**Kick-off: eight-nozzle LED pick-and-place machine**

Makers of LED tubes and panel lights place the same few LEDs on long circuit boards, thousands of times a shift. General placement machines take boards that are too short and cost too much for these workshops. We will build a machine for this job, 50 a year. It sells in the middle of the market: cost matters, but a machine that misplaces LEDs comes back.

**Work**
- Boards up to 1200 x 350 mm, 1.6 mm thick and 1.8 kg, and down to 60 mm wide. LEDs may sit up to 5 mm from any edge.
- LEDs up to 5 g, in 12 mm tape to EIA-481, from eight tapes at once. An operator changes a feeder without tools.
- 12,000 LEDs an hour. LED spacing differs from board to board.
- Placement within ±0.05 mm.

**Site**
- The place in the line is 2600 mm long. Depth is at most 1.1 m over the feeders with the covers shut, and height at most 2.2 m with the covers open.
- At most 850 kg, for the customers' floors and lifting gear.
- 220 V, 50 Hz, at most 4.5 kW. Dry indoor workshop.

**Must fit**
- Our 19 inch, 4U industrial computer and a 22 inch monitor with VESA 100 holes.
- Potential-free ready signals to the neighbouring machine at each end.

**Safety**
- Opening a cover over the placing area, or pressing a stop, removes drive power. The computer keeps running.
- A power failure must not leave a nozzle down on the board.
- Nobody can reach moving parts during production.

## Design

**What 12,000 an hour asks**

12,000 an hour is 3.3 LEDs a second, or 2.4 s for a round of eight. Eight separate picks at 0.4 s each would take 3.2 s, so all nozzles must pick together. The feeders therefore stand at the nozzles' pitch. That pitch is 43 mm: feeders 36 mm wide leave 7 mm between them, and the 42 mm lift motors stand in two staggered rows.

The planned round is 0.7 s back to the feeders, 0.4 s to pick, 0.6 s out and 0.4 s to place. That makes 2.1 s, or 13,700 an hour.

**Move the board or the head**

A head that moves both ways over a still board gives a shorter machine. But from a central feeder bay it must travel up to 600 mm sideways, at least 0.6 s at 1 m/s before any acceleration, twice a round. The longest front-to-rear move, to an LED 5 mm from the rear edge, is only 402 mm.

So the board moves along the cabinet (X, 1500 mm) and the head only front to rear (Y, 410 mm). The platform shifts while the head returns and picks. The price is length: a 1250 mm platform with a 1500 mm stroke sweeps 2750 mm.

**X: a belt, because a screw would whirl**

At 500 mm/s a screw of 20 mm lead turns at 1500 rpm. A 20 mm shaft 1.72 m between supports, one end fixed, whirls near 1270 rpm. A 20 mm wide HTD 5M belt has no such limit.

Eight places at 43 mm are 344 mm, to be covered in 1.1 s. That needs 1.2 m/s², or about 30 N for 25 kg of platform, carriage and board. The NEMA 34 stepper gives 2.5 N m at 600 rpm. Doubled by the belt reduction, on a 15.9 mm pulley radius, that is 314 N. The margin covers wiper friction, and a stepper costs less than a servo here.

Two size 20 rails lie on extruded 6063 beams, 2140 mm long. Each beam has one dowel in a round hole and one, 1470 mm away, in a slot. Aluminium on steel grows 11.5e-6 x 1470 x 10 = 0.17 mm over 10 K, which two round holes would not take up.

**Y: a servo and a screw between two portals**

402 mm in 0.6 s at 1 m/s needs 5.1 m/s², or 81 N for a 16 kg head. The 400 W servo gives 2π x 1.27 x 0.9 / 0.02 = 359 N through a 20 x 20 ball screw. The screw turns at 3000 rpm, where a stepper has little torque left. It spans only about 0.53 m, so it is far from whirling.

The head hangs from a 40 mm thick aluminium cross beam between two fixed portals, one on each side of the feeders. Their top beams are ground steel bars 30 mm thick. Half the head's weight, 78 N, in the middle of the narrow 50 mm bar over 634 mm bends it by 0.018 mm. The wide left bar also carries the screw.

**Eight lifts that rise by themselves**

One common lift bar would be cheaper, but at most LED spacings each nozzle must go down alone. Each therefore has a 42 mm stepper, a 20-tooth module 1 pinion and a rack, with 15 mm of stroke and 25 N. A spring pulls each slide up with 7 to 11 N against 3.4 N of weight, so a power failure should lift the nozzle without a brake.

A 28 mm hollow-shaft stepper turns each nozzle and passes the vacuum. At 0.7 bar the 1.7 mm tip holds 0.16 N. For a 5 g LED that leaves about 0.03 N of friction at 0.3, against 0.025 N from the head's acceleration. That is thin and goes on the test list.

**Holding narrow boards**

The platform is 15 mm aluminium with seven rows of fifteen suction pockets, 20 mm across. Each pocket sucks through a 0.8 mm hole, so pockets left open by a narrow board leak little. At 0.15 bar one pocket holds 4.7 N and one row 70 N. A rear guide slides 300 mm, for boards from 350 down to 50 mm.

**Feeders without tools**

A sprocket with 50 pins moves the tape 4 mm in 7.2°, directly on a flat stepper. Each feeder stands on two dowels, is held by one thumb screw, and plugs in electrically as it is set down. Its rear face clears the platform by 3.5 mm, which keeps the head's path short.

**Frame, skins and what 50 a year allows**

The frame is welded S235 tube. Facing a whole 2.6 m seat would be costly, so the 12 mm deck lies on twelve 50 mm pads faced to one plane after welding. A 20 mm deck would add about 120 kg and could pass the 850 kg limit.

At 50 a year nothing earns a mould. Skins are laser-cut, folded or rolled, and welded. Blocks, carriages and the head's plates are milled aluminium; small round pieces are turned. The X beams and the air manifold are sawn from extruded profiles, the beams from some 214 m a year. Rails, screw, motors, valves, pumps and most controls are bought; the stepper and IO boards are our own. The X rails must be ordered with their hole spacing within 0.4 mm, because their 6 mm holes have to meet M5 threads along 2 m.

**Covers, controls and lines**

Two hood doors swing 70° on gas struts. The monitor sits in one on a VESA 100 bridge, and the computer sits in 19 inch rack angles. Emergency stops, door switches and both red buttons act on a safety relay with two contactors in series; a red button that only signalled the computer would leave drive power on. The computer is fed ahead of the contactors. An isolating relay serves a line socket for each neighbour. The sockets sit in the two rear covers, because in the end walls they would stand 10 mm out of the 2600 mm at each end.

Driver boards ride on the head. One supply and bus cable, two air hoses and two camera leads then pass its energy chain, R75, instead of sixteen motor leads. The platform's chain, R50, carries only its vacuum hose.

**Building and servicing it**

1. Weld the base, face the pads, fit the electrical panel and bolt down the deck.
2. Fit the X drive, beams and rails. Lay each rail against its beam's shoulder.
3. Fit carriage, shoulders and platform, then square the portals to X and ream their dowel holes.
4. Fit the feeders and Y drive, then the head, which is built on a bench.
5. Lower the hood over the platform, then fit panels and rear covers.

The lower panels lift out after a quarter turn of their key-locked latches.

**Check against the brief**

- Board size and width: met, 1200 x 350 mm down to 50 mm.
- LEDs 5 mm from any edge: partly missed. Only nozzles 1 and 2 reach the whole length. Nozzles 3 to 8 miss 13 to 228 mm at the left end, so all eight share 972 mm, and an LED type needed at that end must be fed to nozzle 1 or 2. Head, portals and feeders must move 225 mm left, so that all eight reach; the monitor door shrinks.
- 5 g LEDs: missed at the feeder. Its pick window and pocket way pass at most 6.4 x 12 x 2.5 mm = 0.19 cm³, and 5 g in that space would be denser than any metal. Both must be enlarged: what are the buyer's largest LED and tape pocket? The nozzle's grip is to be tested.
- Eight 12 mm tapes: partly missed. A feeder is estimated to peel 1.1 N of cover film on an empty spool and 0.7 N on a full one; EIA-481 allows 1.3 N. The spool belt must grip at least 1.3 / 0.7 = 1.9 times as hard; whether the feeder motor still moves the tape against that drag is to be tested. The tape reels also need a holder in front of the machine, which this design lacks.
- Feeder change without tools: met.
- 12,000 an hour: to be tested where LED spacing is 43 mm or a whole fraction of it; the planned 13,700 leaves out the time for vacuum to build, for jaws to centre the LEDs and for board changes, each with a reset and homing once loading doors are fitted. Missed elsewhere: placing one by one takes at least 4.9 s a round, under 5,900 an hour. Only an adjustable nozzle pitch would cure that, and above (1500 - 1190) / 7 = 44 mm it needs a longer X stroke and machine: will the buyer pay for it?
- ±0.05 mm: likely missed, to be tested, and the hardest target. One full step of a 1.8° X motor is 0.25 mm, X has no encoder, and only the tape pocket centres an LED. Pocket play over 0.1 mm breaks it alone, so X needs a linear encoder and the head jaws that centre each LED once its nozzle is up. An upward camera could not correct eight LEDs that go down together.
- Length: missed. The cabinet is 2600 mm, but the platform sweeps 2750 mm. Full reach needs 1190 + 7 x 43 = 1491 mm of stroke, so can the buyer's line give more than 2750 + 2 x 15 = 2780 mm, to take the overrun to the buffers and the end guards as well?
- Depth: met without reels, 965 mm of 1100 mm over the feeders and line sockets. With reels it is not shown: their holder must be laid out to stand at most 135 mm further forward. Height: met, 1924 mm of 2200 mm at the signal tower; the open doors stay lower.
- Mass: estimated at 700 to 735 kg, to be weighed. Guards, reel holder and the other open changes may add 850 - 735 = 115 kg at most.
- Power: met. Computer, pumps, servo and supplies are rated at 2.35 kW together, which leaves 2.15 kW of the 4.5 kW for their losses.
- Computer, monitor and line signals: met.
- Stops and covers: met for both hood doors, both emergency stops and both red buttons.
- Nozzles up on power failure: to be tested. Near the top of the stroke the spring has only 3.6 N to spare for friction and the unpowered motor's drag.
- No reach to moving parts: missed. The platform's ends are open, and a finger can reach the X belts and pulleys. A fence left to the site is not enough: both ends need guards with loading doors on the safety relay. Under the access door, 193 mm above the deck stay open round the feeders, so a hand can also reach the head; that gap still needs a guard. It has to be worked out so that it leaves the feeders' keypads in reach, which have motor power only with the doors shut, and also closes the 2 x 43 - 36 = 50 mm that open when a feeder is out. No axis has a brake, so how long head and platform run on after a door opens must be worked out against the time a hand takes to reach them.
- Cost: not costed.

**Open points**

The model that follows has none of the changes that are still open.

- Release waits for the guards, accuracy, reach, film pull, the feeders' pocket size, the reel holder, the stopping time and the buyer's three answers.
- It also waits for the tests of 5 g LEDs, tape feed, rate, placement and power failure, for the weighing and for a costing.

design.py (build123d, millimetres) builds the pieces and their assembly, and ends with product, the parts list, where each made piece names the folder of its shop programs. Its other words: bodies: what moves as one, the first standing still; joins: how the copies of a body hold; joints: a tree, each at 0 in the pose drawn; stops: copies that meet at the end of a range; loops: pins that close a linkage; couples: gears, screws, belts and cables; springs: their two ends; cables: drawn only; order: each copy with the way it comes from, and how far; show: about six seconds of the product at work; carries: the load of its use; yearly: how many are made in a year; spec: the ratings, loads, sizes and flows of such a product; drives: what moves each axis; tools: tool points with their payload. Part 1 of 5:

FILE: design.py
"""Eight-nozzle LED pick-and-place machine: a belt-driven vacuum platform (X) under a screw-driven head (Y) with eight lifting, turning nozzles."""
import math
from collections import namedtuple
from itertools import groupby

from build123d import *


# ---------------------------------------------------------------- Sizes
# x runs from the cabinet's left end, y from its front face, z from the floor. A pair is (from, to).

# Cabinet
LENGTH, DEPTH = 2600, 750
MID_X, MID_Y = LENGTH / 2, DEPTH / 2
SKIRT_Z, DECK_Z, ROOF_Z = 130, 890, 1480
SKIN, SHEET, GUSSET_T, GAP = 2, 1.5, 4, 1.5
BAY_X, DESK_X = 1545, 630  # middles of the feeder bay and of the operator's place

# Frame and deck
DECK_T, FLOOR_T, PAD_T = 12, 3, 12
UNDER_Z = DECK_Z - DECK_T
FRAME_TOP = UNDER_Z - 2  # the deck lies only on the pads, which are faced to one plane after welding
TUBE, TUBE_FLAT, TUBE_WALL = 60, 40, 4
FRAME_Z = 138
SILL_Z = FRAME_Z + TUBE
FLOOR_Z = SILL_Z + FLOOR_T
RAIL_L, CROSS_L, POST_L = LENGTH - 2 * SKIN, DEPTH - 2 * (SKIN + TUBE), FRAME_TOP - TUBE_FLAT - SILL_Z
RAIL_Y = (SKIN + TUBE / 2, DEPTH - SKIN - TUBE / 2)
POST_X = (SKIN + TUBE_FLAT / 2, BAY_X - 478, BAY_X + 478, LENGTH - SKIN - TUBE_FLAT / 2)
FLOOR_L = 2560
DECK_PAD, DECK_PAD_T, PORTAL_PAD_X, FOOT_PLATE = 50, 16, (1250, 1780), 70
FOOT_X, FOOT_Y, FOOT_STUD = (60, *POST_X[1:3], LENGTH - 60), (44, DEPTH - 44), 16
CABLE_PORT, TOWER_PORT = 50, 18
DECK_PORTS = {"shoulder": (130, 110), "desk": (630, 660), "strip": (1130, 110), "Y motor": (1225, 145), "hose": (1370, 560),
              "head": (1220, 605), "hood": (1950, 650), "buttons": (1950, 110), "X home": (270, 382), "X limit": (2330, 382)}
TAPE_SLOT, TAPE_SLOT_Y = (350, 36), 194
BELT_SLOT = (76, 24)

# Front of the base
PANEL_X, PANEL_Z, PANEL_D = {"Left": (65, 990), "Right": (2095, 2535)}, (200, 738), 24
PANEL_PIN_Y, PANEL_PIN_IN, PANEL_PIN_D, PANEL_STOP = 15, 90, 6, (25, 3, 300)
PANEL_PIN = (10, 2, 9)  # head, its thickness, length
LATCH_IN, LATCH_Z, LATCH_FACE, LATCH_HOLE, LATCH_D = 40, 558, (30, 122), (24, 108), 32
LATCH_BODY, LATCH_BOSS, YOKE, YOKE_SCREWS = 18, 18, (28, 90), 70
CAM_REACH, CAM_W, CAM_T, SPINDLE_D, SPINDLE_SQUARE, LATCH_KEEPER = 50, 20, 3, 12, 8, (70, 10, (20, 5))  # the keeper's length, thickness and ramps
DRAWER_FRONT, DRAWER_Z = (630, 60), 802
DRAWER_HOLE, TRAY, TRAY_Z, DRAWER_TRAVEL = (594, 52), (560, 300, 36), 779, 250
SLIDE_T, SLIDE_H, SLIDE_L, SLIDE_Y, HANGER_Y, HANGER_FLANGE = 12.7, 35, 300, 8, (70, 310), 32
SWITCH_PLATE, SWITCH_X, SWITCH_Z, SWITCH_PITCH = (156, 80), 197, 818, 52
SWITCH_EARTH = (SWITCH_X + SWITCH_PITCH / 2, SWITCH_Z - 17)  # behind the plate
PC_HOLE, PC_HOLE_Z = (520, 192), 303
PC_H, PC_Y, RACK_HOLES = 177, 37, (465, 101.6)  # 19 inch rack, 4U
RACK_ANGLE, RUNNER = (40, 5, 222), (30, 400, 12)
PC_Z = FLOOR_Z + RUNNER[2] + PC_H / 2

# Rear covers
COVER_W, COVER_SCREW_PITCH = {"Rear cover": 780, "Middle cover": 1036}, 340
FAN_Z, FAN_HOLES, LINE_SOCKET_Z, INLET_Z, VENT_W, VENT_PITCH = 700, 105, 530, 300, 6, 12

# Shoulders
SHOULDER_W, SHOULDER_H, SHOULDER_LIP, SHOULDER_SLOPE, SHOULDER_R = 220, 148, 18, 125, 10
TROUGH_Y, TROUGH_H = (163, 601), 95  # 25 clear of the platform on each side, for a finger
KNOB_X, KNOB_PITCH = 105, 40

# Hood
HOOD_X = (SHOULDER_W, LENGTH - SHOULDER_W)
HOOD_H, HOOD_R, HOOD_REAR_R, NOTCH_H, NOTCH_R, LINING_W = ROOF_Z - DECK_Z, 100, 20, 205, 5, 40
STRIP_X, BAY_W = (1040, 1195), 700
DOOR_X = {"Monitor": (HOOD_X[0] + SHEET, STRIP_X[0]), "Access": (BAY_X - BAY_W / 2, BAY_X + BAY_W / 2)}
DOOR_Z = {"Monitor": DECK_Z + 2, "Access": 1083}
SCREEN, SCREEN_Z, MONITOR_CHIN, WINDOW, WINDOW_Z = (470, 290), 1180, 10, (620, 192), 1233
HANDLE_L, HANDLE_W, HANDLE_H, HANDLE_HOLES, HANDLE_Z = 205, 20, 30, 180, {"Monitor": 930, "Access": 1103}
BUTTON_X, BUTTON_Z, PANEL_HOLE = (BAY_X - 425, BAY_X + 425), (1285, 1222, 1159), 22.4
TOWER_AT, TOWER_POLE, TOWER_D, TOWER_BASE, TOWER_LENS = (1955, 680), 275, 70, 38, 58
HINGE_Y, HINGE_RISE, HINGE_IN, DOOR_SWING = 400, 6, 42, 70
DOOR_LIP, CHEEK_W, CHEEK_T, CHEEK_IN, CHEEK_HEEL, FLAT_BAR = 12, 40, 6, 8, 65, (25, 8)
RIB_LEG, RIB_ARCH = 35, 230
LUG, LUG_HOLE, DOOR_STOP, DOOR_STOP_Z = (85, 30, 8), 72, (25, 30), 1145
DOOR_SWITCH_Z, SWITCH_TAB, SWITCH_TAB_BACK = 1185, 30, 6
STRUT_FOOT, STRUT_TIP, BOSS_D, STRUT_PLATE, TOWER_PLATE = (345, 1410), (28, 1250), 20, ((-90, 125), 130), (98, 6)
BOSS_L, CHEEK_MID = CHEEK_IN + CHEEK_T, CHEEK_IN + CHEEK_T / 2
PANE, PANE_T, PANE_FRAME, PANE_SCREWS, PANE_STRIP_W = (640, 204), 4, (660, 236), (190, 220), 26
MONITOR, VESA, BRIDGE_W, BRIDGE_FOOT, BRIDGE_SCREWS = (510, 40, 330), 100, 140, 28, (90, 370)  # VESA 100

# Dowels; the holes of the portals' beams and legs are reamed in line once the axes are set square
DOWEL_D, DOWEL_SEAT, DOWEL_FIT, DOWEL_IN, DOWEL_OUT, STOP_PIN_IN = 5, 4.97, 5.02, 12, 8, 10
DOWEL_SLOT = (2, 5.05)  # between centres, and width; over the second dowel of each X beam and of the feeder base

# Size 20 profile rails, their blocks, end stops and limit switches
GUIDE_H, GUIDE_RAIL_H, GUIDE_BLOCK_L, GUIDE_BLOCK_W, GUIDE_HOLES = 30, 17.5, 77.5, 44, (36, 32)
GUIDE_RAIL_W, GUIDE_BODY_L, GUIDE_PITCH = 20, 50.5, 60
GUIDE_RAIL_HOLE, GUIDE_RAIL_SINK = 6, (9.5, 8.5)  # HGR20 for M5: hole, and its counterbore's diameter and depth
STOP_BLOCK, BUFFER_D, BUFFER_L, BUFFER_H = (15, 36, 34), 14, 15, 25
TRIP, OVERRUN = 3, 15  # from each end of a working stroke to its limit switch and to its buffers
SWITCH_BRACKET, BRACKET_STEP, LIMIT_H, SENSE_GAP = (30, (-14, 26), 12), (2, 6), 17, 1.5

# Energy chains: width, height of the pivots, bend radius, length between the brackets
Chain = namedtuple("Chain", "width pivot radius length")
X_CHAIN, Y_CHAIN, CHAIN_BRACKET_L, CHAIN_FLOOR, CHAIN_HOLES = Chain(36, 15, 50, 930), Chain(60, 12, 75, 460), 50, 3, (-32, -18)

# X axis
X_TRAVEL, TRACK_Y, TRACK_GAUGE = 1500, 382, 220
X_BEAM_L, X_BEAM_H, X_BEAM_W, X_BEAM_WALL, X_BEAM_TOP, X_BEAM_FOOT, X_RAIL_L = 2140, 90, 40, 6, 11, (72, 8), 2080
RAIL_SHOULDER, X_BEAM_HOLE = 3.5, 7  # the holes in a beam's foot are ISO 273 coarse for M6
X_RAIL_Z = DECK_Z + X_BEAM_H
CARRIAGE_X, CARRIAGE, CARRIAGE_BASE, CARRIAGE_WINDOW = MID_X - X_TRAVEL / 2, (530, 264, 12), 460, (150, 170)
CARRIAGE_Z = X_RAIL_Z + GUIDE_H
PULLEY_X, PULLEY_Z = (MID_X - 860, MID_X + 860), 955
BELT_PITCH, SMALL_TEETH, SMALL_D, LARGE_D, BELT_T, X_BELT_W, MOTOR_BELT_W = 5, 20, 30.7, 62.5, 2.2, 20, 15  # HTD 5M
MOTOR_BELT_Y, MOTOR_BELT_SPAN, X_MOTOR_Y = 61, 149.2, 35  # y from the track's middle
PULLEY_BASE, PULLEY_BASE_HOLES, CHEEK, CHEEK_GAP = (116, 84, 12), (88, 56), (60, 16, 76), 48
SHAFT_D, JOURNAL_D, IDLER_END, DRIVE_END, CHEEK_SEAT = 15, 12, 33, 70, 27.98
KEYS = {15: (5, 28, 3), 14: (5, 22, 3), 12: (4, 22, 2.5)}  # DIN 6885 A, by shaft: width, length, depth in the shaft
TENSION_BLOCK, TENSION_GAP, TAKE_UP = (20, 44, 14), 8, 5
BELT_CLAMP, BELT_JAW_T, JAW_GROOVE = (60, 44), 8, (25, 3, 2.2)
BELT_TOP_Z = PULLEY_Z + SMALL_D / 2 + BELT_T
X_BRACKET_W, X_BRACKET_T, X_BRACKET_FLANGE, X_BRACKET_DROP, X_MOTOR_SLOT = 134, 5, 80, 52, 6
X_CHAIN_AT, CHAIN_TROUGH = 160, (890, 44, 26)  # the chain's moving end, from the platform's middle

# Vacuum platform
TABLE_X, TABLE, TABLE_COVER = 600, (1250, 388, 15), (1190, 376, 3)
TABLE_Z = CARRIAGE_Z + CARRIAGE[2] + TABLE_COVER[2] + TABLE[2]
CHANNELS, CHANNEL_PITCH, CHANNEL, SUCTION_PITCH, SUCTION_COUNT, SUCTION_D = 7, 50, (1130, 22, 11), 80, 15, 0.8
SUCTION_POCKET, TABLE_PORT, FINGER_POCKET, FINGER_AT = (20, 0.5), (40, 168), (36, 8), (-598, -150)
EDGE_GUIDE, BOARD, WIDTH_TRAVEL = (17, 5), (1200, 350, 1.6), 300
GUIDE_SLOT_X, GUIDE_SLOT_W, TONGUE, NUT_KEY, KEY_SEAT, SLOT_NUT = 612, 8, (12, 14), (7, 18), (12, 7.5, 2), (18, 16, 4)

# Portals and Y axis
PORTAL = {"Left": (1340, 120, 130), "Right": (1838, 40, 50)}  # middle, leg's width, beam's width
LEG_Y, LEG_D, LEG_WALL, LEG_FOOT, LEG_CAP = (58, DEPTH - 58), 60, 5, (16, 104, 10), (72, 12)
Y_BEAM_Z, Y_BEAM_Y = (1085, 1115), (23, 747)
Y_RAIL_X, Y_RAIL_L, Y_BASE, SADDLE = (1297, 1838), 630, 96, (44, 170, 12)
PICK_Y, HEAD_Y, Y_TRAVEL, TEACH = 150, 315, 410, 5  # the stroke begins TEACH in front of the pick line
Y_START = PICK_Y - TEACH - HEAD_Y
SCREW_X, SCREW_H, SCREW_LEAD = 1362, 35, 20
SCREW_Z = Y_BEAM_Z[1] + SCREW_H
Y_MOUNT_Y, Y_MOUNT = 102, (84, 12)
Y_FIXED_Y, Y_FIXED, Y_END_Y, Y_END, Y_CAP = 163, (70, 24), 714, (70, 16), (46, 5, 34)
NUT_D, NUT_HOLES, BEARING_NIP = 39, (43.3, 25), 0.2
CROSS_BEAM_T, CROSS_BEAM_Z, CROSS_POCKET, CROSS_RELIEF = 40, (1118, 1223), (76, 90, 32), (76, 36, 24)

# Head. Heights are above the raised nozzle's tip, and y is behind the nozzle's axis
NOZZLES, PITCH, BANK_X = 8, 43, 1577.5
Z_TRAVEL, TIP_Z = 15, 1055.5
PLATE_Y, PLATE_T, PLATE_X, PLATE_Z, COVER_WING = 32, 8, (-172, 218), (62, 287), (80, (22, 84))
CARRIAGE_Y = HEAD_Y + PLATE_Y + PLATE_T + CROSS_BEAM_T / 2
Y_MID = CARRIAGE_Y + Y_START + Y_TRAVEL / 2
LIFT_W, LIFT_Y, LIFT_Z, SHELF_T = 30, (16, 24), (52, 170), 6
RACK_Y, SPINE, RACK_SCREWS, GROOVE_DEPTH, GROOVE_PLAY = 22, (2.5, 212), (-1, (156, 205)), 1, 0.03
MINI_BLOCK_Z, MINI_BLOCK_L, MINI_BLOCK_W, MINI_RAIL_W, MINI_HOLES, STOP_BAR = 107, 40, 20, 9, (15, 16), (340, 8, 6)
MODULE, PINION_TEETH, PRESSURE_ANGLE, BACKLASH, FACE_W, HUB_D, HUB_L = 1, 20, 20, 0.08, 8, 14, 8
PINION_R = MODULE * PINION_TEETH / 2
RACK_W, RACK_Z, RACK_GAPS = 10, (151, 270), range(-4, 24)
PINION_X = RACK_W / 2 - MODULE + PINION_R
PINION_Z = (192, 192 + 15 * math.pi * MODULE)  # two staggered rows, 15 teeth apart
SPRING_X, SPRING_Y, SPRING_Z, SPRING_D, SPRING_WIRE, POST_D = -11, 28, (160, 232), 6, 0.7, 4
SPRING_L, SPRING_FREE, SPRING_COILS = SPRING_Z[1] - SPRING_Z[0] - POST_D, 44, 48
HOME_Z, HOLDER_Z, HOLDER_D, HOLDER_BORE_L, NOZZLE_THREAD_L, MOTOR_SHAFT = 266, (28.2, 48.2), 13, 12, 9, 5
HEAD_COVER_Y, APRON_Z, HEAD_COVER_LIP = (6, 171), 208, 18
IO_Y, LEAD_SLOT_Y, STEPPER_Y, LEAD_SLOT = 39, 73, 122, (350, 10)
LOOP_X, LOOP_Y, LOOP_Z, LOOP_FOOT = (1255, 1395), (290, 656), 1232, 40
Y_CHAIN_X, Y_CHAIN_AT, WING_Z = 1360, 78, LOOP_Z + 2 * Y_CHAIN.radius
MANIFOLD, MANIFOLD_Z, GALLERY_Y, RISER_Y, PORT_D = (344, 26, 40), 230, -9, -19, 2
Gallery = namedtuple("Gallery", "z bore thread port_x")
VACUUM, BLOW = Gallery(6, 9, 10, 5), Gallery(-8, 5, 6, -5)
CAMERA_X, CAMERA_Z, CAMERA_W, FRONT_CAMERA_Y, CAMERA_ARM = 198, 107, 29, -48, (10, 90, 36)
STEPPER_BOARD, IO_BOARD, BOARD_T, BOARD_INSET, STANDOFF = (190, 84), (190, 54), 1.6, 4.5, (4.2, 10)
STEPPER_SOCKETS, STEPPER_BUS_X, STEPPER_EDGE = [*range(-74, 0, 20), *range(14, 75, 20)], (-68, 68), 37  # sockets, from a board's middle
IO_SOCKETS, IO_BUS_X, IO_EDGE = [*range(-50, 0, 13), *range(11, 51, 13)], 72, 22

# Feeders. Heights are above the feeder base, and y is behind the pick point
FEEDER_BASE, FEEDER_BASE_Y = (335, 154, 8), 97
FEEDER_Z = DECK_Z + FEEDER_BASE[2]
ARM_W, ARM_Y, ARM_H, TAPE_GROOVE = 30, (-355, 24), 16, (13, 225, 3)  # for 12 mm tape to EIA-481
KEEPER, KEEPER_Y, THUMB_Y, FEEDER_DOWEL_Y = (30, 26, 1), (-290, -160), -113, (-85, 12)
FEEDER_W, FEEDER_Y, FEEDER_H = 36, (-96, 34), (44, 145.5)
FEEDER_SCREWS, CONTACT_AT, CONTACT_D, CONTACT_NIP, LEAD_WAY = [(10, -70, 0), (-8, -2, 0)], (6, -2), 10, 0.09, 18
KEYPAD, KEYPAD_Z = (18, 42), 85
SPROCKET_R, SPROCKET_PINS, SPROCKET_X, PIN_W, PIN_H = 31.7, 50, -5, (1, 0.5), 1.2  # 4 mm pitch to EIA-481; a pin's root and tip
TAPE_NIP = 0.1  # between the sprocket's rim and the cover's tongue, for a carrier of 0.25 to 0.3
SPROCKET_Z = FEEDER_H[1] - TAPE_NIP - SPROCKET_R
TAPE_WAY, TAPE_WAY_X, TAPE_MOUTH_Z, TAPE_TURN, POCKET_WAY, FEEDER_WALL = 6, 5, 58, 30, (2.5, 3.5), 3
SPOOL_OFF, SPOOL_X, SPOOL_D, DRUM_D, SPOOL_L, FILM_SLIT = (-68, 6), 6, 52, 32, 19.6, (3, 5, 10)  # holds 22 m of 0.06 film
SPOOL_PLAY, SPOOL_FLANGE, DRUM_W, SPOOL_HUB, SPOOL_BORE = 0.2, 1.5, 10.6, 20, 5.1
SPROCKET_HUB = (1, 39, 7, 13)  # disc, diameter and end of the belt's wheel, length
CORD, CORD_X, CORD_WHEELS = 2, -9.5, (36, 16)
TAPE_COVER_Y, TAPE_COVER_T, TAPE_COVER_R, TAPE_COVER_DROP = -32, 0.5, 18, 45
COVER_TONGUE, PIN_SLOT, PEEL_SLOT, PICK_WINDOW = ((-10, 7), (-24, 13)), ((-6.3, -4.7), (-10, 10)), ((-6.3, 4.8), (-8, -6)), ((-3.2, 3.2), (-8, 4))
CHUTE_W, CHUTE_L, CHUTE_Y, CHUTE_DROP, CHUTE_SLOPE, CHUTE_FLANGE, CHUTE_MOUTH = 380, 672, 160, 60, 30, (28, 240), (472, 512)

# Electrics and vacuum
CHASSIS_X, CHASSIS_Y, CHASSIS_W, CHASSIS_FLANGE = 550, 450, 900, 40
DIN_Z, DUCT_Z, DRIVE_Z, DIN_L = 650, 530, 390, 800
DIN_UNITS = {"Inlet terminal": (190, 30, 55, 45), "Breaker": (230, 36, 85, 72), "Terminal block": (312, 120, 55, 45), "Contactor": (397, 45, 80, 85),
             "Safety relay": (510, 22.5, 100, 112), "Supply 48 V": (610, 86, 125, 129), "Supply 24 V": (730, 86, 125, 129), "Pump relay": (830, 32, 80, 65),
             "Line relay": (910, 25, 80, 65)}  # x, width, height, depth
WALL_UNITS = {"Mains filter": (190, 60, 110, 50), "Servo drive": (310, 45, 150, 135), "X driver": (430, 52, 140, 100)}
PUMP_AT, BLOWER_AT, GLAND_AT, EARTH_AT, EARTH_TAB = (2300, 180), (2300, 480), (120, 340), (130, 260), (25, 25, 8)

# Screws: pitch, clearance hole, head, key
Thread = namedtuple("Thread", "pitch clearance head key")
METRIC = {2.5: Thread(0.45, 2.9, 4.5, 2), 3: Thread(0.5, 3.4, 5.5, 2.5), 4: Thread(0.7, 4.5, 7, 3), 5: Thread(0.8, 5.5, 8.5, 4),
          6: Thread(1, 6.6, 10, 5), 8: Thread(1.25, 9, 13, 6), 12: Thread(1.75, 13.5, 18, 10)}

# ---------------------------------------------------------------- Places of the copies, and their screws
RIGHT, LEFT, BACK, FRONT, UP, DOWN, ORIGIN = (1, 0, 0), (-1, 0, 0), (0, 1, 0), (0, -1, 0), (0, 0, 1), (0, 0, -1), (0, 0, 0)
SIDES = (-1, 1)
Fixing = namedtuple("Fixing", "size length sunk places copies")
AT, BODIES, FIXINGS, NUTS, DOWELS = {}, {"frame": []}, {}, {}, {}


def mid(pair):
    return (pair[0] + pair[1]) / 2


def span(pair):
    return pair[1] - pair[0]


def about(size, middle=0):
    return (middle - size / 2, middle + size / 2)


def row(count, pitch, middle=0):
    return [middle + (k - (count - 1) / 2) * pitch for k in range(count)]


def grid(xs, ys, zs):
    """Points at every combination of the given coordinates."""
    xs, ys, zs = ([v] if isinstance(v, (int, float)) else v for v in (xs, ys, zs))
    return [(x, y, z) for x in xs for y in ys for z in zs]


def board_holes(size, z):
    return grid(row(3, size[0] / 2 - BOARD_INSET), about(size[1] - 2 * BOARD_INSET), z)


def facing(point, way):
    """A place at point whose z axis looks along way."""
    return Plane(point, x_dir=BACK if abs(tuple(way)[0]) > 0.9 else RIGHT, z_dir=way).location


def place(piece, places, body="frame", way=UP):
    """Adds copies of a piece. body is one name, a name with {} for the copy's number, or a list of names."""
    copies = []
    for k, at in enumerate(places):
        AT.setdefault(piece, []).append(at if isinstance(at, Location) else facing(at, way))
        copies.append(f"{piece}-{len(AT[piece])}")
        BODIES.setdefault(body.format(k + 1) if isinstance(body, str) else body[k], []).append(copies[-1])
    return copies


def body_of(copy):
    return next(body for body in BODIES if copy in BODIES[body])


def carry(piece, on, points, way=UP):
    """Adds copies at points of every copy of another piece, in that copy's body."""
    bodies = [body_of(f"{on}-{k + 1}") for k in range(len(AT[on])) for _ in points]
    return place(piece, [at * facing(p, way) for at in AT[on] for p in points], bodies)


def fix(name, kind, size, length, on, seats, way, sunk=0):
    """A set of screws that enter the piece "on" at seats, along way."""
    piece = f"{kind} screw M{size}x{length}"
    copies = carry(piece, on, [Vector(p) + Vector(way) * sunk for p in seats], -Vector(way))
    FIXINGS[name] = Fixing(size, length, sunk, AT[piece][-len(copies):], copies)


def nuts(name, piece, grip):
    """A nut on each of a set of screws, behind the thickness that they grip."""
    screws = FIXINGS[name]
    NUTS[name] = place(piece, [at * facing((0, 0, -grip), DOWN) for at in screws.places], [body_of(copy) for copy in screws.copies])


def dowel(name, on, points, way=UP):
    """Dowels that stand out along way into the piece "on", from the piece that it is screwed to."""
    DOWELS[name] = carry("Dowel 5x20", on, [Vector(p) - Vector(way) * DOWEL_IN for p in points], way)


def where(copy):
    piece, _, number = copy.rpartition("-")
    return AT[piece][int(number) - 1]


def key_seat(bore, belt_w):
    """The middle of a keyway's floor, from the middle of its pulley's belt."""
    _, length, depth = KEYS[bore]
    return (bore / 2 - depth, 0, (length - belt_w) / 2 - 9)


def panel_device(piece, points, way, wall):
    """A 22 mm panel device with its ring nut behind the wall."""
    return place(piece, points, way=way), place("Ring nut", [Vector(p) - Vector(way) * wall for p in points], way=-Vector(way)), way


# Frame
for end, y in zip(("Front", "Rear"), RAIL_Y):
    place(f"{end} sill", [(MID_X, y, FRAME_Z + TUBE / 2)])
    place(f"{end} top rail", [(MID_X, y, FRAME_TOP - TUBE_FLAT / 2)])
place("Post", grid(POST_X, RAIL_Y, SILL_Z + POST_L / 2))
place("Cross tube", grid(POST_X, MID_Y, FRAME_Z + TUBE / 2) + grid(POST_X, MID_Y, FRAME_TOP - TUBE / 2))
place("Foot plate", grid(FOOT_X, FOOT_Y, FRAME_Z - PAD_T))
place("Levelling foot", grid(FOOT_X, FOOT_Y, 0))
carry("Foot pad", "Levelling foot", [ORIGIN])
carry("Foot nut", "Foot plate", [ORIGIN], DOWN)
CORNER_PAD_X = [x + s * (TUBE_FLAT + DECK_PAD) / 2 for x, s in zip(POST_X, (1, -1, 1, -1))]
place("Deck pad", grid((*CORNER_PAD_X, *PORTAL_PAD_X), about(CROSS_L - DECK_PAD, MID_Y), UNDER_Z - DECK_PAD_T))
place("Floor pan", [(MID_X, MID_Y, SILL_Z)])
place("Front skin", [(0, 0, SKIRT_Z)])
place("End skin", grid((0, LENGTH - SKIN), 0, SKIRT_Z))
place("Deck", [(0, 0, DECK_Z)])
place("Deck bush", [(*at, DECK_Z) for at in DECK_PORTS.values()])
fix("deck", "Cap", 12, 25, "Deck pad", [(0, 0, DECK_PAD_T + DECK_T)], DOWN)

# Fittings of the base
for side, xs in PANEL_X.items():
    place(f"{side} panel", [(mid(xs), 0, mid(PANEL_Z))])
    place("Panel stop", [Pos(mid(xs), SKIN + PANEL_STOP[0], PANEL_Z[1] + PANEL_STOP[1] + 2) * Rot(180, 0, 0)])
    place("Panel pin", grid(about(span(xs) - 2 * PANEL_PIN_IN, mid(xs)), PANEL_PIN_Y, PANEL_Z[0] + GAP + SHEET))
    for x, turn in zip(about(span(xs) - 2 * LATCH_IN, mid(xs)), (180, 0)):
        place("Latch", [(x, 0, LATCH_Z)], way=FRONT)
        place("Latch spindle", [facing((x, LATCH_D, LATCH_Z), BACK) * Rot(0, 0, turn)], f"latch {len(AT['Latch'])}")
        place("Latch keeper", [AT["Latch spindle"][-1] * Pos(LATCH_IN + 1, 0, 0)])
carry("Latch yoke", "Latch", [(0, 0, -LATCH_BODY)], DOWN)
fix("yokes", "Cap", 4, 8, "Latch yoke", grid(0, about(YOKE_SCREWS), SHEET), DOWN)
carry("Latch cam", "Latch spindle", [ORIGIN])
carry("Cam washer", "Latch cam", [(0, 0, CAM_T)])
fix("cams", "Cap", 5, 10, "Cam washer", [(0, 0, 1.2)], DOWN)
place("Computer reveal", grid(BAY_X, SKIN, about(PC_HOLE[1] + SKIN, PC_HOLE_Z - SKIN / 2)))
place("Rack angle", [Pos(x, PC_Y + RACK_ANGLE[1], SILL_Z + RACK_ANGLE[2] / 2) * Rot(0, turn, -90) for x, turn in zip(about(PC_HOLE[0] + 2 * RACK_ANGLE[1], BAY_X), (0, 180))])
place("Computer runner", grid(about(360, BAY_X), 280, FLOOR_Z))
place("Computer", [(BAY_X, PC_Y, PC_Z)])
fix("computer", "Button", 5, 10, "Computer", grid(about(RACK_HOLES[0]), -3, about(RACK_HOLES[1])), BACK)
place("Rear cover", grid(about(LENGTH - COVER_W["Rear cover"], MID_X), DEPTH, SKIRT_Z))
place("Middle cover", [(MID_X, DEPTH, SKIRT_Z)])
for piece in COVER_W:
    fix(piece, "Button", 4, 8, piece, grid(row(3, COVER_SCREW_PITCH), 0, (FRAME_Z + TUBE / 2 - SKIRT_Z, FRAME_TOP - TUBE_FLAT / 2 - SKIRT_Z)), FRONT)
    carry("Fan", piece, [(0, -SKIN, FAN_Z - SKIRT_Z)], FRONT)
fix("fans", "Button", 4, 35, "Fan", grid(about(FAN_HOLES), about(FAN_HOLES), -SKIN), UP)
nuts("fans", "Lock nut M4", SKIN + 25)
place("Switch plate", [(SWITCH_X, -SKIN, SWITCH_Z)])
fix("switch plate", "Button", 3, 6, "Switch plate", grid(about(SWITCH_PLATE[0] - 12), 0, about(SWITCH_PLATE[1] - 12)), BACK)
nuts("switch plate", "Clinch nut M3", 2 * SKIN)
BASE_DEVICES = [panel_device("Main switch", [(SWITCH_X - SWITCH_PITCH, -SKIN, SWITCH_Z)], FRONT, SKIN),
                panel_device("USB socket", grid((SWITCH_X, SWITCH_X + SWITCH_PITCH), -SKIN, SWITCH_Z), FRONT, SKIN)]
carry("Line socket", "Rear cover", [(0, 0, LINE_SOCKET_Z - SKIRT_Z)], BACK)
carry("Socket nut", "Line socket", [(0, 0, -SKIN)], DOWN)

# Keyboard drawer
SLIDE_Z = TRAY_Z + TRAY[2] / 2
place("Drawer front", [(DESK_X, -SKIN, DRAWER_Z)], "drawer")
place("Drawer tray", [(DESK_X, 0, TRAY_Z)], "drawer")
carry("Keyboard", "Drawer tray", [(-45, 110, SHEET)])
carry("Mouse", "Drawer tray", [(228, 110, SHEET)])
for s, turn in zip(SIDES, (180, 0)):
    place("Slide channel", [Pos(DESK_X + s * TRAY[0] / 2, SLIDE_Y, SLIDE_Z) * Rot(0, turn, 0)])
    place("Drawer hanger", [Pos(DESK_X + s * (TRAY[0] / 2 + SLIDE_T), mid(HANGER_Y), UNDER_Z) * Rot(0, 0, turn)])
place("Slide runner", AT["Slide channel"], "drawer")
CHANNEL_HOLES, RUNNER_HOLES = about(180, mid(HANGER_Y) - SLIDE_Y), (40, 240)
fix("hangers", "Cap", 5, 10, "Drawer hanger", grid(20, about(160), -SKIN), UP)
fix("slide channels", "Button", 4, 5, "Slide channel", grid(SLIDE_T + SKIN, CHANNEL_HOLES, 0), LEFT)
fix("slide runners", "Button", 4, 6, "Slide runner", grid(-SHEET, RUNNER_HOLES, 0), RIGHT)

# Shoulders
place("Shoulder end", grid((0, LENGTH - SKIN), 0, DECK_Z))
place("Left shoulder", [(SKIN, 0, DECK_Z)])
place("Right shoulder", [(HOOD_X[1], 0, DECK_Z)])
SLOPE_OUT = tuple(Vector(0, SHOULDER_LIP - SHOULDER_H, SHOULDER_SLOPE).normalized())
KNOBS = grid(row(4, KNOB_PITCH, KNOB_X), SHOULDER_SLOPE / 2, DECK_Z + (SHOULDER_LIP + SHOULDER_H) / 2)
SHOULDER_DEVICES = [panel_device("Selector", KNOBS[0::2], SLOPE_OUT, SKIN), panel_device("Jog button", KNOBS[1::2], SLOPE_OUT, SKIN)]
for x, ys, turn in ((SKIN, (160, 610), 0), (LENGTH - SKIN, (160, 610), 180), (HOOD_X[0] + SHEET, (140, 660), 0), (HOOD_X[1] - SHEET, (140, 660), 180)):
    place("Lug", [Pos(x, y, DECK_Z) * Rot(0, 0, turn) for y in ys])
place("Lug", [Pos(STRIP_X[1] - SHEET - LUG[1] / 2, y, DECK_Z) * Rot(0, 0, turn) for y, turn in ((SHEET, 90), (DEPTH - SHEET, -90))])
fix("lugs", "Cap", 6, 20, "Lug", [(LUG_HOLE, 0, -DECK_T)], UP)

# Hood and its doors
place("Hood end", grid((HOOD_X[0], HOOD_X[1] - SHEET), 0, ROOF_Z))
place("Notch lining", grid(about(span(HOOD_X) - 2 * SHEET - LINING_W, MID_X), 0, DECK_Z))
place("Hood rib", grid((STRIP_X[0], STRIP_X[1] - SHEET, DOOR_X["Access"][1]), 0, ROOF_Z))
place("Hood roof", [(MID_X, DEPTH, ROOF_Z)])
place("Button strip", [(mid(STRIP_X), 0, ROOF_Z)])
RIGHT_HOOD_X = (DOOR_X["Access"][1], HOOD_X[1] - SHEET)
place("Right hood", [(mid(RIGHT_HOOD_X), 0, ROOF_Z)])
STRUT_WAY = Vector(0, STRUT_TIP[0] - STRUT_FOOT[0], STRUT_TIP[1] - STRUT_FOOT[1])
HINGE_AT = Vector(0, HINGE_Y, ROOF_Z + HINGE_RISE)
DOOR_OPEN = Pos(HINGE_AT) * Rot(-DOOR_SWING, 0, 0) * Pos(-HINGE_AT)
STRUT_STROKE = math.ceil(((DOOR_OPEN * Pos(0, *STRUT_TIP)).position - Vector(0, *STRUT_FOOT)).length - STRUT_WAY.length) + 3
for door, xs in DOOR_X.items():
    body = f"{door.lower()} door"
    place(f"{door} door", [(mid(xs), 0, ROOF_Z)], body)
    place(f"{door} cheek", grid((xs[0] + CHEEK_IN, xs[1] - BOSS_L), 0, ROOF_Z), body)
    place("Handle", [(mid(xs), 0, HANDLE_Z[door])], body)
    for bar, y, on in zip(("hinge", "roof"), about(32, HINGE_Y), (body, "frame")):
        place(f"{door} {bar} bar", [(mid(xs), y, ROOF_Z - SHEET - FLAT_BAR[1])], on)
    place("Hinge fixed leaf", grid(about(span(xs) - 2 * HINGE_IN, mid(xs)), HINGE_Y, ROOF_Z + HINGE_RISE))
    place("Hinge door leaf", AT["Hinge fixed leaf"][-2:], body)
    for k, (x, s) in enumerate(zip(xs, (1, -1)), 1):
        place("Strut boss", [(x, *STRUT_FOOT)], way=(s, 0, 0))
        place("Strut plate", AT["Strut boss"][-1:])
        place("Strut pin", [(x + s * BOSS_L, *STRUT_FOOT), (x + s * BOSS_L, *STRUT_TIP)], ["frame", body], (s, 0, 0))
        place(f"{door} strut tube", [(x + s * (BOSS_L + 5), *STRUT_FOOT)], f"{door.lower()} strut {k}", STRUT_WAY)
        place(f"{door} strut rod", [(x + s * (BOSS_L + 5), *STRUT_TIP)], f"{door.lower()} rod {k}", -STRUT_WAY)
        place("Door stop", [(x + s * DOOR_STOP[0] / 2, SHEET + CHEEK_W + 3, DOOR_STOP_Z)], way=BACK)
        place("Door stop", [DOOR_OPEN * facing((x + s * (GUSSET_T + DOOR_STOP[0] / 2), HINGE_Y + CHEEK_HEEL - 12, ROOF_Z - SHEET - CHEEK_W - 3), DOWN)])
    # The switch looks forward at the cheek's rear edge, and lets go when the door's lower edge has moved 4 mm
    place("Door switch", [(xs[1] - CHEEK_MID, SHEET + CHEEK_W + SENSE_GAP, DOOR_SWITCH_Z)], way=FRONT)
carry("Door bumper", "Door stop", [ORIGIN])
carry("Switch tab", "Door switch", [(0, 0, -SWITCH_TAB_BACK - GUSSET_T)])
carry("Switch nut", "Switch tab", [(0, 0, GUSSET_T)])
carry("Switch nut", "Switch tab", [ORIGIN], DOWN)
place("Handle", [(DESK_X, -SKIN, DRAWER_Z)], "drawer")
for door in DOOR_X:
    fix(f"{door} handle", "Cap", 5, 10, f"{door} door", grid(about(HANDLE_HOLES), SHEET, HANDLE_Z[door] - ROOF_Z), FRONT)
fix("drawer handle", "Cap", 5, 10, "Drawer front", grid(about(HANDLE_HOLES), SKIN, 0), FRONT)
fix("fixed leaves", "Button", 5, 12, "Hinge fixed leaf", grid(about(30), 16, -1), DOWN)
fix("door leaves", "Button", 5, 12, "Hinge door leaf", grid(about(30), -16, -1), DOWN)
place("Window", [(BAY_X, SHEET, WINDOW_Z)], "access door", BACK)
carry("Window frame", "Window", [ORIGIN])
carry("Window strip", "Window", grid(0, about(PANE_SCREWS[1]), PANE_T))
fix("window", "Button", 3, 5, "Window strip", grid(row(4, PANE_SCREWS[0]), 0, SHEET), DOWN)
place("Monitor", [(DESK_X, SHEET, SCREEN_Z)], "monitor door")
carry("Screen", "Monitor", [ORIGIN])
carry("Monitor bridge", "Monitor", [ORIGIN])
carry("Monitor bar", "Monitor", grid(0, 0, about(BRIDGE_SCREWS[1])), BACK)
fix("bridge", "Button", 4, 8, "Monitor bar", grid(about(BRIDGE_SCREWS[0]), 0, FLAT_BAR[1] + SKIN), DOWN)
fix("monitor", "Button", 4, 8, "Monitor", grid(about(VESA), MONITOR[1] + SKIN, about(VESA)), FRONT)
HOOD_DEVICES = [panel_device(piece, grid(BUTTON_X, 0, z), FRONT, SHEET) for piece, z in zip(("Green button", "Red button", "Emergency stop"), BUTTON_Z)]
carry("Stop disc", "Emergency stop", [ORIGIN])
for piece in ("Green button", "Red button"):
    carry("Button bezel", piece, [ORIGIN])
place("Tower pole", [(*TOWER_AT, ROOF_Z)])
for k, piece in enumerate(("Tower green", "Tower red", "Tower cap")):
    carry(piece, "Tower pole", [(0, 0, TOWER_POLE + TOWER_BASE + k * TOWER_LENS)])
TOWER_HOLES = grid(about(38), about(38), 5)
fix("tower", "Button", 4, 12, "Tower pole", TOWER_HOLES, DOWN)
carry("Tower plate", "Tower pole", [(0, 0, -SHEET - TOWER_PLATE[1])])
carry("Tower bush", "Tower plate", [ORIGIN], DOWN)

# X axis
place("X beam", grid(MID_X, about(TRACK_GAUGE, TRACK_Y), DECK_Z))
fix("X beams", "Cap", 6, 16, "X beam", grid(row(5, 490), about(X_BEAM_FOOT[0] - 16), X_BEAM_FOOT[1]), DOWN)
dowel("X beams", "X beam", grid(about(1470), X_BEAM_FOOT[0] / 2 - 8, 0))
carry("X rail", "X beam", [(0, 0, X_BEAM_H)])
fix("X rails", "Cap", 5, 20, "X rail", grid(row(X_RAIL_L // GUIDE_PITCH + 1, GUIDE_PITCH), 0, GUIDE_RAIL_H), DOWN, sunk=GUIDE_RAIL_SINK[1])
place("X block", grid(about(CARRIAGE_BASE, CARRIAGE_X), about(TRACK_GAUGE, TRACK_Y), X_RAIL_Z), "table")
place("X carriage", [(CARRIAGE_X, TRACK_Y, CARRIAGE_Z)], "table")
fix("X blocks", "Cap", 5, 12, "X block", grid(about(GUIDE_HOLES[0]), about(GUIDE_HOLES[1]), GUIDE_H + CARRIAGE[2]), DOWN, sunk=5.5)
place("Pulley base", grid(PULLEY_X, TRACK_Y, DECK_Z))
fix("pulley bases", "Cap", 6, 20, "Pulley base", grid(about(PULLEY_BASE_HOLES[0]), about(PULLEY_BASE_HOLES[1]), PULLEY_BASE[2]), DOWN)
fix("cheeks", "Cap", 6, 16, "Pulley base", grid(about(40), about(CHEEK_GAP + CHEEK[1]), 0), UP, sunk=6.5)
for x, body, shaft in zip(PULLEY_X, ("X idler", "X pulley"), ("Idler shaft", "Drive shaft")):
    place(shaft, [(x, TRACK_Y, PULLEY_Z)], body, BACK)
    place("Belt pulley", AT[shaft], body)
    for s, turn in zip(SIDES, (180, 0)):
        place("Pulley cheek", [Pos(x, TRACK_Y + s * CHEEK_GAP / 2, PULLEY_Z) * Rot(0, 0, turn)])
        place("Bearing 6001 outer", [(x, TRACK_Y + s * CHEEK_GAP / 2, PULLEY_Z)], way=(0, s, 0))
        place("Bearing 6001 inner", AT["Bearing 6001 outer"][-1:], body)
place("Tension block", [(PULLEY_X[0] - PULLEY_BASE[0] / 2 - TENSION_GAP - TENSION_BLOCK[0] / 2, TRACK_Y, DECK_Z)])
fix("tension block", "Cap", 6, 25, "Tension block", grid(0, about(28), TENSION_BLOCK[2]), DOWN)
fix("tensioner", "Cap", 5, 40, "Tension block", [(-TENSION_BLOCK[0] / 2, 0, PULLEY_BASE[2] / 2)], RIGHT)
X_MOTOR_Z = PULLEY_Z - MOTOR_BELT_SPAN
place("X motor bracket", [(PULLEY_X[1], TRACK_Y + X_MOTOR_Y, X_MOTOR_Z)])
fix("X motor bracket", "Cap", 6, 16, "X motor bracket", grid(about(X_BRACKET_W - 24), (-62, -26), UNDER_Z - X_BRACKET_T - X_MOTOR_Z), UP)
place("X motor", [(PULLEY_X[1], TRACK_Y + X_MOTOR_Y, X_MOTOR_Z)], way=BACK)
place("X rotor", AT["X motor"], "X rotor")
fix("X motor", "Cap", 5, 25, "X motor", grid(about(69.6), about(69.6), -10), UP)
nuts("X motor", "Lock nut M5", 10 + X_BRACKET_T)
place("Motor pulley", [(PULLEY_X[1], TRACK_Y + MOTOR_BELT_Y, X_MOTOR_Z)], "X rotor", BACK)
place("Large pulley", [(PULLEY_X[1], TRACK_Y + MOTOR_BELT_Y, PULLEY_Z)], "X pulley", BACK)
PULLEYS = {"Belt pulley": (SMALL_D, X_BELT_W, SHAFT_D), "Motor pulley": (SMALL_D, MOTOR_BELT_W, 14), "Large pulley": (LARGE_D, MOTOR_BELT_W, JOURNAL_D)}
for piece, (_, width, bore) in PULLEYS.items():
    carry(f"{piece} key", piece, [key_seat(bore, width)], RIGHT)
    fix(piece, "Set", 4, 4, piece, [(key_seat(bore, width)[0] + KEYS[bore][0] + 4, 0, -width / 2 - 5.5)], LEFT)
place("X belt", [(PULLEY_X[0], TRACK_Y, PULLEY_Z)], way=BACK)
place("Motor belt", [AT["Large pulley"][0] * Rot(0, 0, 90)])
place("Belt clamp", [(CARRIAGE_X, TRACK_Y, BELT_TOP_Z)], "table")
place("Belt jaw", [(CARRIAGE_X, TRACK_Y, BELT_TOP_Z - BELT_T - BELT_JAW_T)], "table")
fix("belt jaw", "Cap", 4, 35, "Belt clamp", grid(about(44), about(32), CARRIAGE_Z - BELT_TOP_Z), DOWN, sunk=11)
fix("belt clamp", "Cap", 6, 16, "X carriage", grid(about(30), 0, CARRIAGE[2]), DOWN, sunk=6.5)

# Vacuum platform
place("Platform", [(TABLE_X, TRACK_Y, TABLE_Z)], "table")
carry("Platform cover", "Platform", [(0, 0, -TABLE[2] - TABLE_COVER[2])])
carry("Hose elbow", "Platform cover", [(*TABLE_PORT, 0)], DOWN)
carry("Elbow nut", "Platform cover", [(*TABLE_PORT, TABLE_COVER[2])])
fix("platform cover", "Button", 4, 8, "Platform cover", grid(row(7, 194), about(TABLE_COVER[1] - 20), 0) + grid(about(6 * 194), 0, 0), UP)
fix("platform", "Cap", 6, 20, "Platform", grid(row(3, 235, CARRIAGE_X - TABLE_X), about(3 * CHANNEL_PITCH), 0), DOWN, sunk=7)
GUIDE_Y = (BOARD[1] + EDGE_GUIDE[0]) / 2
carry("Front guide", "Platform", [(0, -GUIDE_Y, 0)])
fix("front guide", "Button", 4, 12, "Front guide", grid(row(6, 194), 0, EDGE_GUIDE[1]), DOWN)
place("Rear guide", [(TABLE_X, TRACK_Y + GUIDE_Y, TABLE_Z)], "rear guide")
carry("Slot nut", "Rear guide", grid(about(2 * GUIDE_SLOT_X), 0, -TABLE[2]))
fix("rear guide", "Thumb", 4, 16, "Rear guide", grid(about(2 * GUIDE_SLOT_X), 0, EDGE_GUIDE[1]), DOWN)
BOARD_STOP = ((BOARD[0] + DOWEL_D) / 2, -165, -STOP_PIN_IN)
STOP_PIN = carry("Dowel 5x14", "Platform", [BOARD_STOP])
place("LED panel", [(TABLE_X + BOARD[0] / 2, TRACK_Y, TABLE_Z)], "LED panel")
X_CHAIN_Y, X_CHAIN_END = TRACK_Y + TABLE_PORT[1], TABLE_X + X_CHAIN_AT + X_TRAVEL / 2
place("Chain trough", [(X_CHAIN_END - CHAIN_BRACKET_L, X_CHAIN_Y, DECK_Z)])
fix("chain trough", "Button", 4, 8, "Chain trough", [(CHAIN_TROUGH[0] - 12, 0, SKIN)], DOWN)
place("X chain bracket", [(X_CHAIN_END, X_CHAIN_Y, DECK_Z + SKIN), AT["Platform cover"][0] * facing((X_CHAIN_AT, TABLE_PORT[1], 0), DOWN)], ["frame", "table"])
fix("X chain", "Button", 4, 12, "X chain bracket", grid(CHAIN_HOLES, 0, CHAIN_FLOOR), DOWN)

# Portals and Y axis
LEG_L = Y_BEAM_Z[0] - LEG_CAP[1] - DECK_Z - LEG_FOOT[2]
for side, (x, leg_w, beam_w) in PORTAL.items():
    place(f"{side} leg foot", grid(x, LEG_Y, DECK_Z))
    carry(f"{side} leg", f"{side} leg foot", [(0, 0, LEG_FOOT[2] + LEG_L / 2)])
    carry(f"{side} leg cap", f"{side} leg foot", [(0, 0, LEG_FOOT[2] + LEG_L)])
    place(f"{side} Y beam", [(x, mid(Y_BEAM_Y), Y_BEAM_Z[0])])
    wide = leg_w > LEG_D
    fix(f"{side} legs", "Cap", 6, 20, f"{side} leg foot", grid(row(3, 52) if wide else about(30), about(LEG_FOOT[1] - 20), LEG_FOOT[2]), DOWN)
    fix(f"{side} beam", "Cap", 8, 30, f"{side} leg cap", grid(row(3, 40) if wide else about(28), 0, LEG_CAP[1] + span(Y_BEAM_Z)), DOWN, sunk=10)
    dowel(f"{side} legs", f"{side} leg foot", grid(26 if wide else 0, about(LEG_FOOT[1] - 20), 0))
    dowel(f"{side} beam", f"{side} leg cap", [(0, -18, LEG_CAP[1])])
    carry("Work lamp", f"{side} Y beam", [(0, 30, 0)], DOWN)
fix("lamps", "Button", 4, 12, "Work lamp", grid(0, about(420), 3), DOWN)
place("Y rail", [Pos(x, Y_MID, Y_BEAM_Z[1]) * Rot(0, 0, 90) for x in Y_RAIL_X])
fix("Y rails", "Cap", 5, 20, "Y rail", grid(row(Y_RAIL_L // GUIDE_PITCH + 1, GUIDE_PITCH), 0, GUIDE_RAIL_H), DOWN, sunk=GUIDE_RAIL_SINK[1])
RAIL_PINS = carry("Dowel 5x14", "Y rail", grid(row(3, 4 * GUIDE_PITCH), (GUIDE_RAIL_W + DOWEL_D) / 2, -STOP_PIN_IN))  # each rail is laid against three pins
place("Y block", [Pos(p) * Rot(0, 0, 90) for p in grid(Y_RAIL_X, about(Y_BASE, CARRIAGE_Y), Y_BEAM_Z[1])], "head")
SADDLE_Z = Y_BEAM_Z[1] + GUIDE_H
place("Saddle", grid(Y_RAIL_X, CARRIAGE_Y, SADDLE_Z), "head")
fix("Y blocks", "Cap", 5, 12, "Y block", grid(about(GUIDE_HOLES[0]), about(GUIDE_HOLES[1]), GUIDE_H + SADDLE[2]), DOWN, sunk=5.5)
fix("saddles", "Cap", 6, 16, "Saddle", grid(about(26), about(22), 0), UP, sunk=6.5)
dowel("saddles", "Saddle", grid(about(32), 0, SADDLE[2]), DOWN)
# Both rails of an axis end in buffers. The limit switches look at the side of a passing block, out of its way.
for rail, reach, sensed, side, beam_side in (("X rail", X_TRAVEL + CARRIAGE_BASE, 1, FRONT, X_BEAM_W / 2),
                                             ("Y rail", Y_TRAVEL + Y_BASE, 0, BACK, Y_RAIL_X[0] - PORTAL["Left"][0] + PORTAL["Left"][2] / 2)):
    place("Stop block", [at * Rot(0, 0, turn) * Pos(-(reach + GUIDE_BLOCK_L) / 2 - OVERRUN - BUFFER_L, 0, 0) for at in AT[rail] for turn in (0, 180)])
    for x in about(reach + GUIDE_BODY_L + 2 * TRIP):
        outward = AT[rail][sensed] * Plane((x, 0, 0), x_dir=Vector(UP).cross(Vector(side)), z_dir=side).location
        place("Switch bracket", [outward * Pos(0, 0, beam_side)])
        place("Limit switch", [outward * facing((0, LIMIT_H, GUIDE_BLOCK_W / 2 + SENSE_GAP), DOWN)])
carry("Buffer", "Stop block", [(0, 0, BUFFER_H)], RIGHT)
carry("Limit nut", "Switch bracket", [(0, LIMIT_H, SWITCH_BRACKET[2])])
fix("switch brackets", "Cap", 4, 20, "Switch bracket", grid(about(18), -X_BEAM_TOP / 2, SWITCH_BRACKET[2]), DOWN)
fix("stop blocks", "Cap", 5, 35, "Stop block", grid(-STOP_BLOCK[0] / 2, about(22), STOP_BLOCK[2]), DOWN, sunk=8)

SCREW_BLOCKS = {"Y motor mount": (Y_MOUNT_Y, Y_MOUNT), "Y fixed block": (Y_FIXED_Y + BEARING_NIP, Y_FIXED), "Y end block": (Y_END_Y, Y_END)}
for piece, (y, (width, thick)) in SCREW_BLOCKS.items():
    place(piece, [(SCREW_X, y, SCREW_Z)])
    fix(piece, "Cap", 6, 35, piece, grid(about(width - 14), thick / 2, Y_BEAM_Z[0] - SCREW_Z), UP, sunk=7)
    dowel(piece, piece, grid(about(34), thick / 2, -SCREW_H))
place("Y motor", [(SCREW_X, Y_MOUNT_Y, SCREW_Z)], way=BACK)
place("Y rotor", AT["Y motor"], "Y screw")
fix("Y motor", "Cap", 4, 16, "Y motor", grid(about(49.5), about(49.5), -7), UP)
place("Bearing cap", [(SCREW_X, Y_FIXED_Y, SCREW_Z)], way=FRONT)
fix("bearing cap", "Cap", 4, 12, "Bearing cap", grid(about(Y_CAP[2]), about(Y_CAP[2]), Y_CAP[1]), DOWN)
place("Ball screw", [(SCREW_X, Y_FIXED_Y, SCREW_Z)], "Y screw", BACK)
carry("Lock nut", "Ball screw", [ORIGIN], DOWN)
carry("Coupling", "Ball screw", [(0, 0, -30)])
for bearing, ys in (("7002", (Y_FIXED_Y, Y_FIXED_Y + 9)), ("6002", Y_END_Y)):
    place(f"Bearing {bearing} outer", grid(SCREW_X, ys, SCREW_Z), way=BACK)
    place(f"Bearing {bearing} inner", AT[f"Bearing {bearing} outer"], "Y screw")
place("Cross beam", [(SCREW_X, CARRIAGE_Y + CROSS_BEAM_T / 2, SCREW_Z)], "head")
carry("Ball nut", "Cross beam", [ORIGIN], BACK)
fix("ball nut", "Cap", 5, 20, "Ball nut", grid(about(NUT_HOLES[0]), about(NUT_HOLES[1]), 10), DOWN)

# Head
STATIONS = range(1, NOZZLES + 1)
STATION_X = row(NOZZLES, PITCH, BANK_X)


def on_head(x, y, z):
    """The same point at every nozzle; two heights alternate."""
    return [(sx + x, HEAD_Y + y, TIP_Z + (z[k % 2] if isinstance(z, tuple) else z)) for k, sx in enumerate(STATION_X)]


place("Head plate", [(BANK_X, HEAD_Y + PLATE_Y, TIP_Z + PLATE_Z[0])], "head")
POCKET_X = row(4, 2 * PITCH, BANK_X - SCREW_X)
fix("head", "Cap", 5, 16, "Cross beam", grid(POCKET_X, -CROSS_POCKET[2], about(64, mid(CROSS_BEAM_Z) - SCREW_Z)), FRONT)
dowel("head", "Head plate", grid(about(4 * PITCH), PLATE_T, CROSS_BEAM_Z[1] - TIP_Z - PLATE_Z[0] - 9), FRONT)
MINI_RAIL_Z, MINI_RAIL_L = MINI_BLOCK_Z - Z_TRAVEL / 2, MINI_BLOCK_L + Z_TRAVEL
place("Lift rail", on_head(0, PLATE_Y + GROOVE_DEPTH, MINI_RAIL_Z), "head", FRONT)
fix("lift rails", "Cap", 3, 8, "Lift rail", grid(0, row(3, 20), 6.5), DOWN, sunk=3.5)
place("Lift block", on_head(0, PLATE_Y + GROOVE_DEPTH, MINI_BLOCK_Z), "lift {}", FRONT)
place("Stop bar", grid(BANK_X, HEAD_Y + PLATE_Y, about(MINI_RAIL_L + STOP_BAR[1], TIP_Z + MINI_RAIL_Z)), "head", FRONT)
fix("stop bars", "Cap", 3, 12, "Stop bar", grid(row(3, 2 * PITCH), 0, STOP_BAR[2]), DOWN)
place("Lift slide", on_head(0, 0, LIFT_Z[0]), "lift {}")
fix("lift slides", "Cap", 3, 6, "Lift slide", grid(about(MINI_HOLES[0]), LIFT_Y[0], about(MINI_HOLES[1], MINI_BLOCK_Z - LIFT_Z[0])), BACK, sunk=3.5)
place("Rack", on_head(0, RACK_Y, PINION_Z[0]), "lift {}")
fix("racks", "Cap", 3, 12, "Lift slide", grid(RACK_SCREWS[0], LIFT_Y[0], [z - LIFT_Z[0] for z in RACK_SCREWS[1]]), BACK)
place("Lift motor", on_head(PINION_X, PLATE_Y + PLATE_T, PINION_Z), "head", FRONT)
place("Lift rotor", AT["Lift motor"], "pinion {}")
fix("lift motors", "Cap", 3, 8, "Lift motor", grid(about(31), about(31), PLATE_T), DOWN, sunk=3.5)
place("Pinion", on_head(PINION_X, RACK_Y + FACE_W, PINION_Z), "pinion {}", FRONT)
fix("pinions", "Set", 3, 4, "Pinion", [(0, 6, FACE_W + HUB_L / 2)], FRONT)
place("Lift spring", on_head(SPRING_X, SPRING_Y, SPRING_Z[0] + POST_D / 2), "head")
SLIDE_POSTS = place("Spring post", on_head(SPRING_X, LIFT_Y[1], SPRING_Z[0]), "lift {}", BACK)
PLATE_POSTS = place("Spring post", on_head(SPRING_X, PLATE_Y, SPRING_Z[1]), "head", FRONT)
place("Home switch", on_head(0, PLATE_Y - 1, HOME_Z), "head", FRONT)
carry("Home nut", "Home switch", [(0, 0, -1 - PLATE_T)], DOWN)
place("Turn motor", on_head(0, 0, LIFT_Z[0] + SHELF_T), "lift {}", DOWN)
place("Turn rotor", AT["Turn motor"], "nozzle {}")
carry("Air swivel", "Turn motor", [(0, 0, -45)], DOWN)
fix("turn motors", "Cap", 2.5, 10, "Turn motor", grid(about(23), about(23), SHELF_T), DOWN)
place("Nozzle holder", on_head(0, 0, HOLDER_Z[0]), "nozzle {}")
fix("holders", "Set", 3, 4, "Nozzle holder", [(0, -6, span(HOLDER_Z) - HOLDER_BORE_L / 2)], BACK)
place("Nozzle", on_head(0, 0, 0), "nozzle {}")
carry("Nozzle seal", "Nozzle", [(0, 0, HOLDER_Z[0] + 7.4)])
place("Head cover", [(BANK_X + mid(PLATE_X), HEAD_Y, TIP_Z + PLATE_Z[1])], "head")
fix("head cover", "Button", 4, 12, "Head cover", grid(row(4, 2 * PITCH + 30), PLATE_Y + PLATE_T / 2, SKIN), DOWN)
LEAD_SLOT_X = PINION_X / 2 - mid(PLATE_X)
carry("Slot trim", "Head cover", [(LEAD_SLOT_X, LEAD_SLOT_Y, 0)])
place("Manifold", [(BANK_X, HEAD_Y + HEAD_COVER_Y[0], TIP_Z + MANIFOLD_Z)], "head")
fix("manifold", "Button", 4, 8, "Manifold", grid(about(4 * PITCH), SKIN, about(MANIFOLD[2] - 10)), FRONT)
carry("Valve", "Manifold", grid(row(NOZZLES, PITCH), -MANIFOLD[1], 0), FRONT)
VALVE_HOLES = [(-5.5, 10, 15), (5.5, -10, 15)]
fix("valves", "Cap", 3, 20, "Valve", VALVE_HOLES, DOWN)
